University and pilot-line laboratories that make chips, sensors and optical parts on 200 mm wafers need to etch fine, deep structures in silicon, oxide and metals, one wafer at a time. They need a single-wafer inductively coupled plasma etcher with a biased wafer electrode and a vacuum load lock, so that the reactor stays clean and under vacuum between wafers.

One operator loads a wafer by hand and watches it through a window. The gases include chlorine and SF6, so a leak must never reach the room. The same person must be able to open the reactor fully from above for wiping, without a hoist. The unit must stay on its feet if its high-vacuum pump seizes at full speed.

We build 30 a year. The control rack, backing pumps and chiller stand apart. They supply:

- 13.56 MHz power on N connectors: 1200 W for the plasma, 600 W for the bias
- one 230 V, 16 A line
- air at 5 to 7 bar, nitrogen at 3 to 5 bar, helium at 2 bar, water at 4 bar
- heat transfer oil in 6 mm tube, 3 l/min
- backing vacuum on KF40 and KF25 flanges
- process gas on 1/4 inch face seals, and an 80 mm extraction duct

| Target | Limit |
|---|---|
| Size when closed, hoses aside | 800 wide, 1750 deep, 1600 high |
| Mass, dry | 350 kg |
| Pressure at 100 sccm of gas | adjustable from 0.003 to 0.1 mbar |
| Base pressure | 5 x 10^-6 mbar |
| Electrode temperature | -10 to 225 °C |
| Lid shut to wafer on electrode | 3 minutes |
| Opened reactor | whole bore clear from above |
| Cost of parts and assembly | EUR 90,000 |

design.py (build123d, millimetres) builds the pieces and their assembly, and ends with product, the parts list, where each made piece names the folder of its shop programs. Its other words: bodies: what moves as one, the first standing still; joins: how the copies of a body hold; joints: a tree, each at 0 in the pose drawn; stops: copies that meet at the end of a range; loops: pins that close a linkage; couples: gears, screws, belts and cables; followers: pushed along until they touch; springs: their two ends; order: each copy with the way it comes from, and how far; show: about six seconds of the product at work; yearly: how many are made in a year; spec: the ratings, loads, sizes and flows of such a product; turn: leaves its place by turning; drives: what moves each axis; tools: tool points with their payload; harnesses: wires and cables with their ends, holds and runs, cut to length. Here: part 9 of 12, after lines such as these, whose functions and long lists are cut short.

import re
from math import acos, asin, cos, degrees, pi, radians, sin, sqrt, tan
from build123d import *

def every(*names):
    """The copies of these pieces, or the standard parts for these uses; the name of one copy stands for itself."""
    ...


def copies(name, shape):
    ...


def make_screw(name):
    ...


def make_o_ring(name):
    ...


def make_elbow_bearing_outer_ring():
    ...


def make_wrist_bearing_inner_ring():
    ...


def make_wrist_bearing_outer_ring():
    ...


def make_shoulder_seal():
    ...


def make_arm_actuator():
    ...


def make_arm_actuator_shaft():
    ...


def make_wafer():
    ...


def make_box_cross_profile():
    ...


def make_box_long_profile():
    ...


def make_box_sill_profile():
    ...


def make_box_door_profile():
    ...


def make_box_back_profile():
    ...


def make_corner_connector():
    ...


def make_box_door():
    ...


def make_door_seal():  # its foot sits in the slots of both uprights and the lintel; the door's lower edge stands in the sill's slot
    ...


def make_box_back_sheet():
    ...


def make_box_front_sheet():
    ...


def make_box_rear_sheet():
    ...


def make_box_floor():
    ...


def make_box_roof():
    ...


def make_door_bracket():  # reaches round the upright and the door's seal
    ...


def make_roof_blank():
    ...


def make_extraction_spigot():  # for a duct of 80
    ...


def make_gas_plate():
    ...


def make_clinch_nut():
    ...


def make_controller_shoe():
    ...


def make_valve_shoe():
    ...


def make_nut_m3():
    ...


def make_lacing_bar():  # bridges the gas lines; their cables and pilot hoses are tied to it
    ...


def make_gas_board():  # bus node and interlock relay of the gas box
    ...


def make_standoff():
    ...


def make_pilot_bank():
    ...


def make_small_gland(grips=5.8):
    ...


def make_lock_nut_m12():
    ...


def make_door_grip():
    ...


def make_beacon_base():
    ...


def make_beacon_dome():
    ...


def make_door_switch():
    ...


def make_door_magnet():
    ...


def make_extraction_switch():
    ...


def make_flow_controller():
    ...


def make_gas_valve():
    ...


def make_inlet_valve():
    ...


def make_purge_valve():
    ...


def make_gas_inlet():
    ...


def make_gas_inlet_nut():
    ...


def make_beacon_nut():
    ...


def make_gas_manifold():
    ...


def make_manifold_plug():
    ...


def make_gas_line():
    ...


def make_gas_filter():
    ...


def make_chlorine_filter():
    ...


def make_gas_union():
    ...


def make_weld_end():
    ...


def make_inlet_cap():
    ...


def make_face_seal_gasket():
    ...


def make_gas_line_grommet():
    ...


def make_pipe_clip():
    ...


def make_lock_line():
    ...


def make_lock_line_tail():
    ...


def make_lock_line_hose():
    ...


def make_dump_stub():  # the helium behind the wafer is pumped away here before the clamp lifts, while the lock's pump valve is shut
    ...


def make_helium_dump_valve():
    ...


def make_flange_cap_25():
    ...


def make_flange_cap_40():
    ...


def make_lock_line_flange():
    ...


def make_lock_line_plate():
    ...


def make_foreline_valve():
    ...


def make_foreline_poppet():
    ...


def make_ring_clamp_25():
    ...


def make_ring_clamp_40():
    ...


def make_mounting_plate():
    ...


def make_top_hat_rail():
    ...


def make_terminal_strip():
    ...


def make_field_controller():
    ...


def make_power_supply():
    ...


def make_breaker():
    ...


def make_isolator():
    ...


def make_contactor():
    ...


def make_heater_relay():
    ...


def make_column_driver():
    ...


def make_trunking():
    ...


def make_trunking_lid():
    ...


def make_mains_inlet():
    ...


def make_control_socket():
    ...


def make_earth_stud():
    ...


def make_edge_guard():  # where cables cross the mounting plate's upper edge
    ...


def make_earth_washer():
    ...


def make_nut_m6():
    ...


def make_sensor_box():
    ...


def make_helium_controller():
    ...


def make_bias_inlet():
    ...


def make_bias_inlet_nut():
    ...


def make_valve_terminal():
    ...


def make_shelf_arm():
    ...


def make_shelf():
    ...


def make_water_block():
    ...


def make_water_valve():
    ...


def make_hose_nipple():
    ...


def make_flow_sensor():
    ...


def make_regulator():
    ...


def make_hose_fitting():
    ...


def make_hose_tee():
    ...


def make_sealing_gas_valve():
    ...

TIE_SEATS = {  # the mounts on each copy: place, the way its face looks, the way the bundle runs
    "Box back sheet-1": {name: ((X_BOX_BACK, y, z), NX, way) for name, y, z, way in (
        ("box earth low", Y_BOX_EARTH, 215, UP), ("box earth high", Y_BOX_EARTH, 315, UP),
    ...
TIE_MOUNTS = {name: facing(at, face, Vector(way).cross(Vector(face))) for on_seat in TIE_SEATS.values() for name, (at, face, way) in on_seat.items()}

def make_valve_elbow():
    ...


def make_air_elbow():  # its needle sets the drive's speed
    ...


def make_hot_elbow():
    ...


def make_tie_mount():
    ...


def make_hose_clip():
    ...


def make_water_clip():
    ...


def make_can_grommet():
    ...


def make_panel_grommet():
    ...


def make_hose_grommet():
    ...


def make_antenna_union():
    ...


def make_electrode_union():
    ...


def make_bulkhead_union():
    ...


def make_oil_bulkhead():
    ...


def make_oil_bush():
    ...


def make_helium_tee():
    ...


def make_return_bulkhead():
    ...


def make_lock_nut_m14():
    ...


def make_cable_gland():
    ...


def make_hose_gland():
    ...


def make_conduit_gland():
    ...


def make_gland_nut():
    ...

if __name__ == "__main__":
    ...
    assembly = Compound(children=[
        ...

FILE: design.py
        *copies("Elbow bearing outer ring", make_elbow_bearing_outer_ring()),  # Elbow bearing outer ring
        *copies("Wrist bearing inner ring", make_wrist_bearing_inner_ring()),  # Wrist bearing inner ring
        *copies("Wrist bearing outer ring", make_wrist_bearing_outer_ring()),  # Wrist bearing outer ring
        *copies("Shoulder seal", make_shoulder_seal()),  # Shoulder seal
        *copies("Arm actuator", make_arm_actuator()),  # Arm actuator
        *copies("Arm actuator shaft", make_arm_actuator_shaft()),  # Arm actuator shaft
        *copies("Wafer", make_wafer()),  # Wafer
        *copies("Shoulder O-ring", make_o_ring("Shoulder O-ring")),  # Shoulder O-ring
        *copies("Box cross profile", make_box_cross_profile()),  # Box cross profile
        *copies("Box sill profile", make_box_sill_profile()),  # Box sill profile
        *copies("Box long profile", make_box_long_profile()),  # Box long profile
        *copies("Box door profile", make_box_door_profile()),  # Box door profile
        *copies("Box back profile", make_box_back_profile()),  # Box back profile
        *copies("Corner connector", make_corner_connector()),  # Corner connector
        *copies("Box door", make_box_door()),  # Box door
        *copies("Door seal", make_door_seal()),  # Door seal
        *copies("Box back sheet", make_box_back_sheet()),  # Box back sheet
        *copies("Box front sheet", make_box_front_sheet()),  # Box front sheet
        *copies("Box rear sheet", make_box_rear_sheet()),  # Box rear sheet
        *copies("Box floor", make_box_floor()),  # Box floor
        *copies("Box roof", make_box_roof()),  # Box roof
        *copies("Door bracket", make_door_bracket()),  # Door bracket
        *copies("Roof blank", make_roof_blank()),  # Roof blank
        *copies("Extraction spigot", make_extraction_spigot()),  # Extraction spigot
        *copies("Gas plate", make_gas_plate()),  # Gas plate
        *copies("Lacing bar", make_lacing_bar()),  # Lacing bar
        *copies("Nut M3", make_nut_m3()),  # Nut M3
        *copies("Door grip", make_door_grip()),  # Door grip
        *copies("Beacon base", make_beacon_base()),  # Beacon base
        *copies("Beacon dome", make_beacon_dome()),  # Beacon dome
        *copies("Beacon nut", make_beacon_nut()),  # Beacon nut
        *copies("Door switch", make_door_switch()),  # Door switch
        *copies("Door magnet", make_door_magnet()),  # Door magnet
        *copies("Extraction switch", make_extraction_switch()),  # Extraction switch
        *copies("Flow controller", make_flow_controller()),  # Flow controller
        *copies("Gas valve", make_gas_valve()),  # Gas valve
        *copies("Inlet valve", make_inlet_valve()),  # Inlet valve
        *copies("Purge valve", make_purge_valve()),  # Purge valve
        *copies("Controller shoe", make_controller_shoe()),  # Controller shoe
        *copies("Valve shoe", make_valve_shoe()),  # Valve shoe
        *copies("Gas inlet", make_gas_inlet()),  # Gas inlet
        *copies("Gas inlet nut", make_gas_inlet_nut()),  # Gas inlet nut
        *copies("Gas board", make_gas_board()),  # Gas board
        *copies("Standoff", make_standoff()),  # Standoff
        *copies("Pilot bank", make_pilot_bank()),  # Pilot bank
        *copies("Bulkhead union", make_bulkhead_union()),  # Bulkhead union
        *copies("Oil bulkhead", make_oil_bulkhead()),  # Oil bulkhead
        *copies("Oil bush", make_oil_bush()),  # Oil bush
        *copies("Helium tee", make_helium_tee()),  # Helium tee
        *copies("Lock nut M14", make_lock_nut_m14()),  # Lock nut M14
        *copies("Small gland", make_small_gland()),  # Small gland
        *copies("Lock nut M12", make_lock_nut_m12()),  # Lock nut M12
        *copies("Gas manifold", make_gas_manifold()),  # Gas manifold
        *copies("Manifold plug", make_manifold_plug()),  # Manifold plug
        *copies("Gas line", make_gas_line()),  # Gas line
        *copies("Gas filter", make_gas_filter()),  # Gas filter
        *copies("Chlorine filter", make_chlorine_filter()),  # Chlorine filter
        *copies("Gas union", make_gas_union()),  # Gas union
        *copies("Weld end", make_weld_end()),  # Weld end
        *copies("Inlet cap", make_inlet_cap()),  # Inlet cap
        *copies("Face seal gasket", make_face_seal_gasket()),  # Face seal gasket
        *copies("Gas line grommet", make_gas_line_grommet()),  # Gas line grommet
        *copies("Clinch nut", make_clinch_nut()),  # Clinch nut
        *copies("Pipe clip", make_pipe_clip()),  # Pipe clip
        *copies("Lock line", make_lock_line()),  # Lock line
        *copies("Lock line tail", make_lock_line_tail()),  # Lock line tail
        *copies("Lock line hose", make_lock_line_hose()),  # Lock line hose
        *copies("Lock line flange", make_lock_line_flange()),  # Lock line flange
        *copies("Lock line plate", make_lock_line_plate()),  # Lock line plate
        *copies("Dump stub", make_dump_stub()),  # Dump stub
        *copies("Helium dump valve", make_helium_dump_valve()),  # Helium dump valve
        *copies("Flange cap 25", make_flange_cap_25()),  # Flange cap 25
        *copies("Flange cap 40", make_flange_cap_40()),  # Flange cap 40
        *copies("Foreline valve", make_foreline_valve()),  # Foreline valve
        *copies("Foreline poppet", make_foreline_poppet()),  # Foreline poppet
        *copies("Ring clamp 25", make_ring_clamp_25()),  # Ring clamp 25
        *copies("Ring clamp 40", make_ring_clamp_40()),  # Ring clamp 40
        *copies("Mounting plate", make_mounting_plate()),  # Mounting plate
        *copies("Top hat rail", make_top_hat_rail()),  # Top hat rail
        *copies("Terminal strip", make_terminal_strip()),  # Terminal strip
        *copies("Field controller", make_field_controller()),  # Field controller
        *copies("Power supply", make_power_supply()),  # Power supply
        *copies("Isolator", make_isolator()),  # Isolator
        *copies("Breaker", make_breaker()),  # Breaker
        *copies("Contactor", make_contactor()),  # Contactor
        *copies("Heater relay", make_heater_relay()),  # Heater relay
        *copies("Column driver", make_column_driver()),  # Column driver
        *copies("Valve terminal", make_valve_terminal()),  # Valve terminal
        *copies("Trunking", make_trunking()),  # Trunking
        *copies("Trunking lid", make_trunking_lid()),  # Trunking lid
        *copies("Mains inlet", make_mains_inlet()),  # Mains inlet
        *copies("Control socket", make_control_socket()),  # Control socket
        *copies("Earth stud", make_earth_stud()),  # Earth stud
        *copies("Sensor box", make_sensor_box()),  # Sensor box
        *copies("Helium controller", make_helium_controller()),  # Helium controller
        *copies("Bias inlet", make_bias_inlet()),  # Bias inlet
        *copies("Bias inlet nut", make_bias_inlet_nut()),  # Bias inlet nut
        *copies("Earth washer", make_earth_washer()),  # Earth washer
        *copies("Edge guard", make_edge_guard()),  # Edge guard
        *copies("Nut M6", make_nut_m6()),  # Nut M6
        *copies("Shelf arm", make_shelf_arm()),  # Shelf arm
        *copies("Shelf", make_shelf()),  # Shelf
        *copies("Water block", make_water_block()),  # Water block
        *copies("Water valve", make_water_valve()),  # Water valve
        *copies("Hose nipple", make_hose_nipple()),  # Hose nipple
        *copies("Flow sensor", make_flow_sensor()),  # Flow sensor
        *copies("Regulator", make_regulator()),  # Regulator
        *copies("Hose fitting", make_hose_fitting()),  # Hose fitting
        *copies("Sealing gas valve", make_sealing_gas_valve()),  # Sealing gas valve
        *copies("Hose tee", make_hose_tee()),  # Hose tee
        *copies("Water clip", make_water_clip()),  # Water clip
        *copies("Air elbow", make_air_elbow()),  # Air elbow
        *copies("Hot elbow", make_hot_elbow()),  # Hot elbow
        *copies("Valve elbow", make_valve_elbow()),  # Valve elbow
        *copies("Tie mount", make_tie_mount()),  # Tie mount
        *copies("Hose clip", make_hose_clip()),  # Hose clip
        *copies("Can grommet", make_can_grommet()),  # Can grommet
        *copies("Panel grommet", make_panel_grommet()),  # Panel grommet
        *copies("Hose grommet", make_hose_grommet()),  # Hose grommet
        *copies("Antenna union", make_antenna_union()),  # Antenna union
        *copies("Electrode union", make_electrode_union()),  # Electrode union
        *copies("Return bulkhead", make_return_bulkhead()),  # Return bulkhead
        *copies("Cable gland", make_cable_gland()),  # Cable gland
        *copies("Hose gland", make_hose_gland()),  # Hose gland
        *copies("Conduit gland", make_conduit_gland()),  # Conduit gland
        *copies("Gland nut", make_gland_nut()),  # Gland nut
        *copies("Button screw M3x6", make_screw("Button screw M3x6")),  # Button screw M3x6
        *copies("Button screw M3x8", make_screw("Button screw M3x8")),  # Button screw M3x8
        *copies("Button screw M4x8", make_screw("Button screw M4x8")),  # Button screw M4x8
        *copies("Button screw M4x10", make_screw("Button screw M4x10")),  # Button screw M4x10
        *copies("Button screw M4x35", make_screw("Button screw M4x35")),  # Button screw M4x35
        *copies("Button screw M5x10", make_screw("Button screw M5x10")),  # Button screw M5x10
        *copies("Cap screw M3x10", make_screw("Cap screw M3x10")),  # Cap screw M3x10
        *copies("Cap screw M4x10", make_screw("Cap screw M4x10")),  # Cap screw M4x10
        *copies("Cap screw M4x16", make_screw("Cap screw M4x16")),  # Cap screw M4x16
        *copies("Cap screw M4x20", make_screw("Cap screw M4x20")),  # Cap screw M4x20
        *copies("Cap screw M5x16", make_screw("Cap screw M5x16")),  # Cap screw M5x16
        *copies("Cap screw M5x20", make_screw("Cap screw M5x20")),  # Cap screw M5x20
        *copies("Cap screw M5x25", make_screw("Cap screw M5x25")),  # Cap screw M5x25
        *copies("Cap screw M5x50", make_screw("Cap screw M5x50")),  # Cap screw M5x50
        *copies("Cap screw M6x16", make_screw("Cap screw M6x16")),  # Cap screw M6x16
        *copies("Cap screw M6x20", make_screw("Cap screw M6x20")),  # Cap screw M6x20
        *copies("Cap screw M6x45", make_screw("Cap screw M6x45")),  # Cap screw M6x45
        *copies("Cap screw M8x16", make_screw("Cap screw M8x16")),  # Cap screw M8x16
        *copies("Cap screw M8x18", make_screw("Cap screw M8x18")),  # Cap screw M8x18
        *copies("Cap screw M8x25", make_screw("Cap screw M8x25")),  # Cap screw M8x25
        *copies("Cap screw M8x55", make_screw("Cap screw M8x55")),  # Cap screw M8x55
        *copies("Cap screw M10x35", make_screw("Cap screw M10x35")),  # Cap screw M10x35
        *copies("Cap screw M10x50", make_screw("Cap screw M10x50")),  # Cap screw M10x50
        *copies("Class 70 cap screw M10x90", make_screw("Class 70 cap screw M10x90")),  # Class 70 cap screw M10x90
        *copies("Countersunk screw M4x8", make_screw("Countersunk screw M4x8")),  # Countersunk screw M4x8
        *copies("Countersunk screw M5x14", make_screw("Countersunk screw M5x14")),  # Countersunk screw M5x14
        *copies("Countersunk screw M8x25", make_screw("Countersunk screw M8x25")),  # Countersunk screw M8x25
        *copies("Set screw M4x4", make_screw("Set screw M4x4")),  # Set screw M4x4
        *copies("Set screw M6x30", make_screw("Set screw M6x30")),  # Set screw M6x30
        *copies("Vented button screw M3x6", make_screw("Vented button screw M3x6")),  # Vented button screw M3x6
        *copies("Vented button screw M4x10", make_screw("Vented button screw M4x10")),  # Vented button screw M4x10
        *copies("Vented cap screw M4x16", make_screw("Vented cap screw M4x16")),  # Vented cap screw M4x16
        *copies("Vented cap screw M5x20", make_screw("Vented cap screw M5x20")),  # Vented cap screw M5x20
        *copies("Vented countersunk screw M3x12", make_screw("Vented countersunk screw M3x12")),  # Vented countersunk screw M3x12
        *copies("Vented countersunk screw M4x12", make_screw("Vented countersunk screw M4x12")),  # Vented countersunk screw M4x12
    ])


# ======================================================================== Joins
def pairs(first, second, how, which=None):
    """Joins copy by copy; one copy on the second side takes all, or which names it for each by number."""
    a, b = every(first), every(second)
    return [[c, b[which[k] - 1] if which else b[k % len(b)], how] for k, c in enumerate(a)]


def spans(member, *ends):
    """Welds each copy of a frame member to the two that it lies between."""
    return [[copy, end, "weld"] for copy, two in zip(every(member), ends) for end in two]


def mount_for(name):
    return f"Tie mount-{list(TIE_MOUNTS).index(name) + 1}"


def mounts_on(*seats):
    return [mount_for(name) for seat in seats for name in TIE_SEATS[seat]]
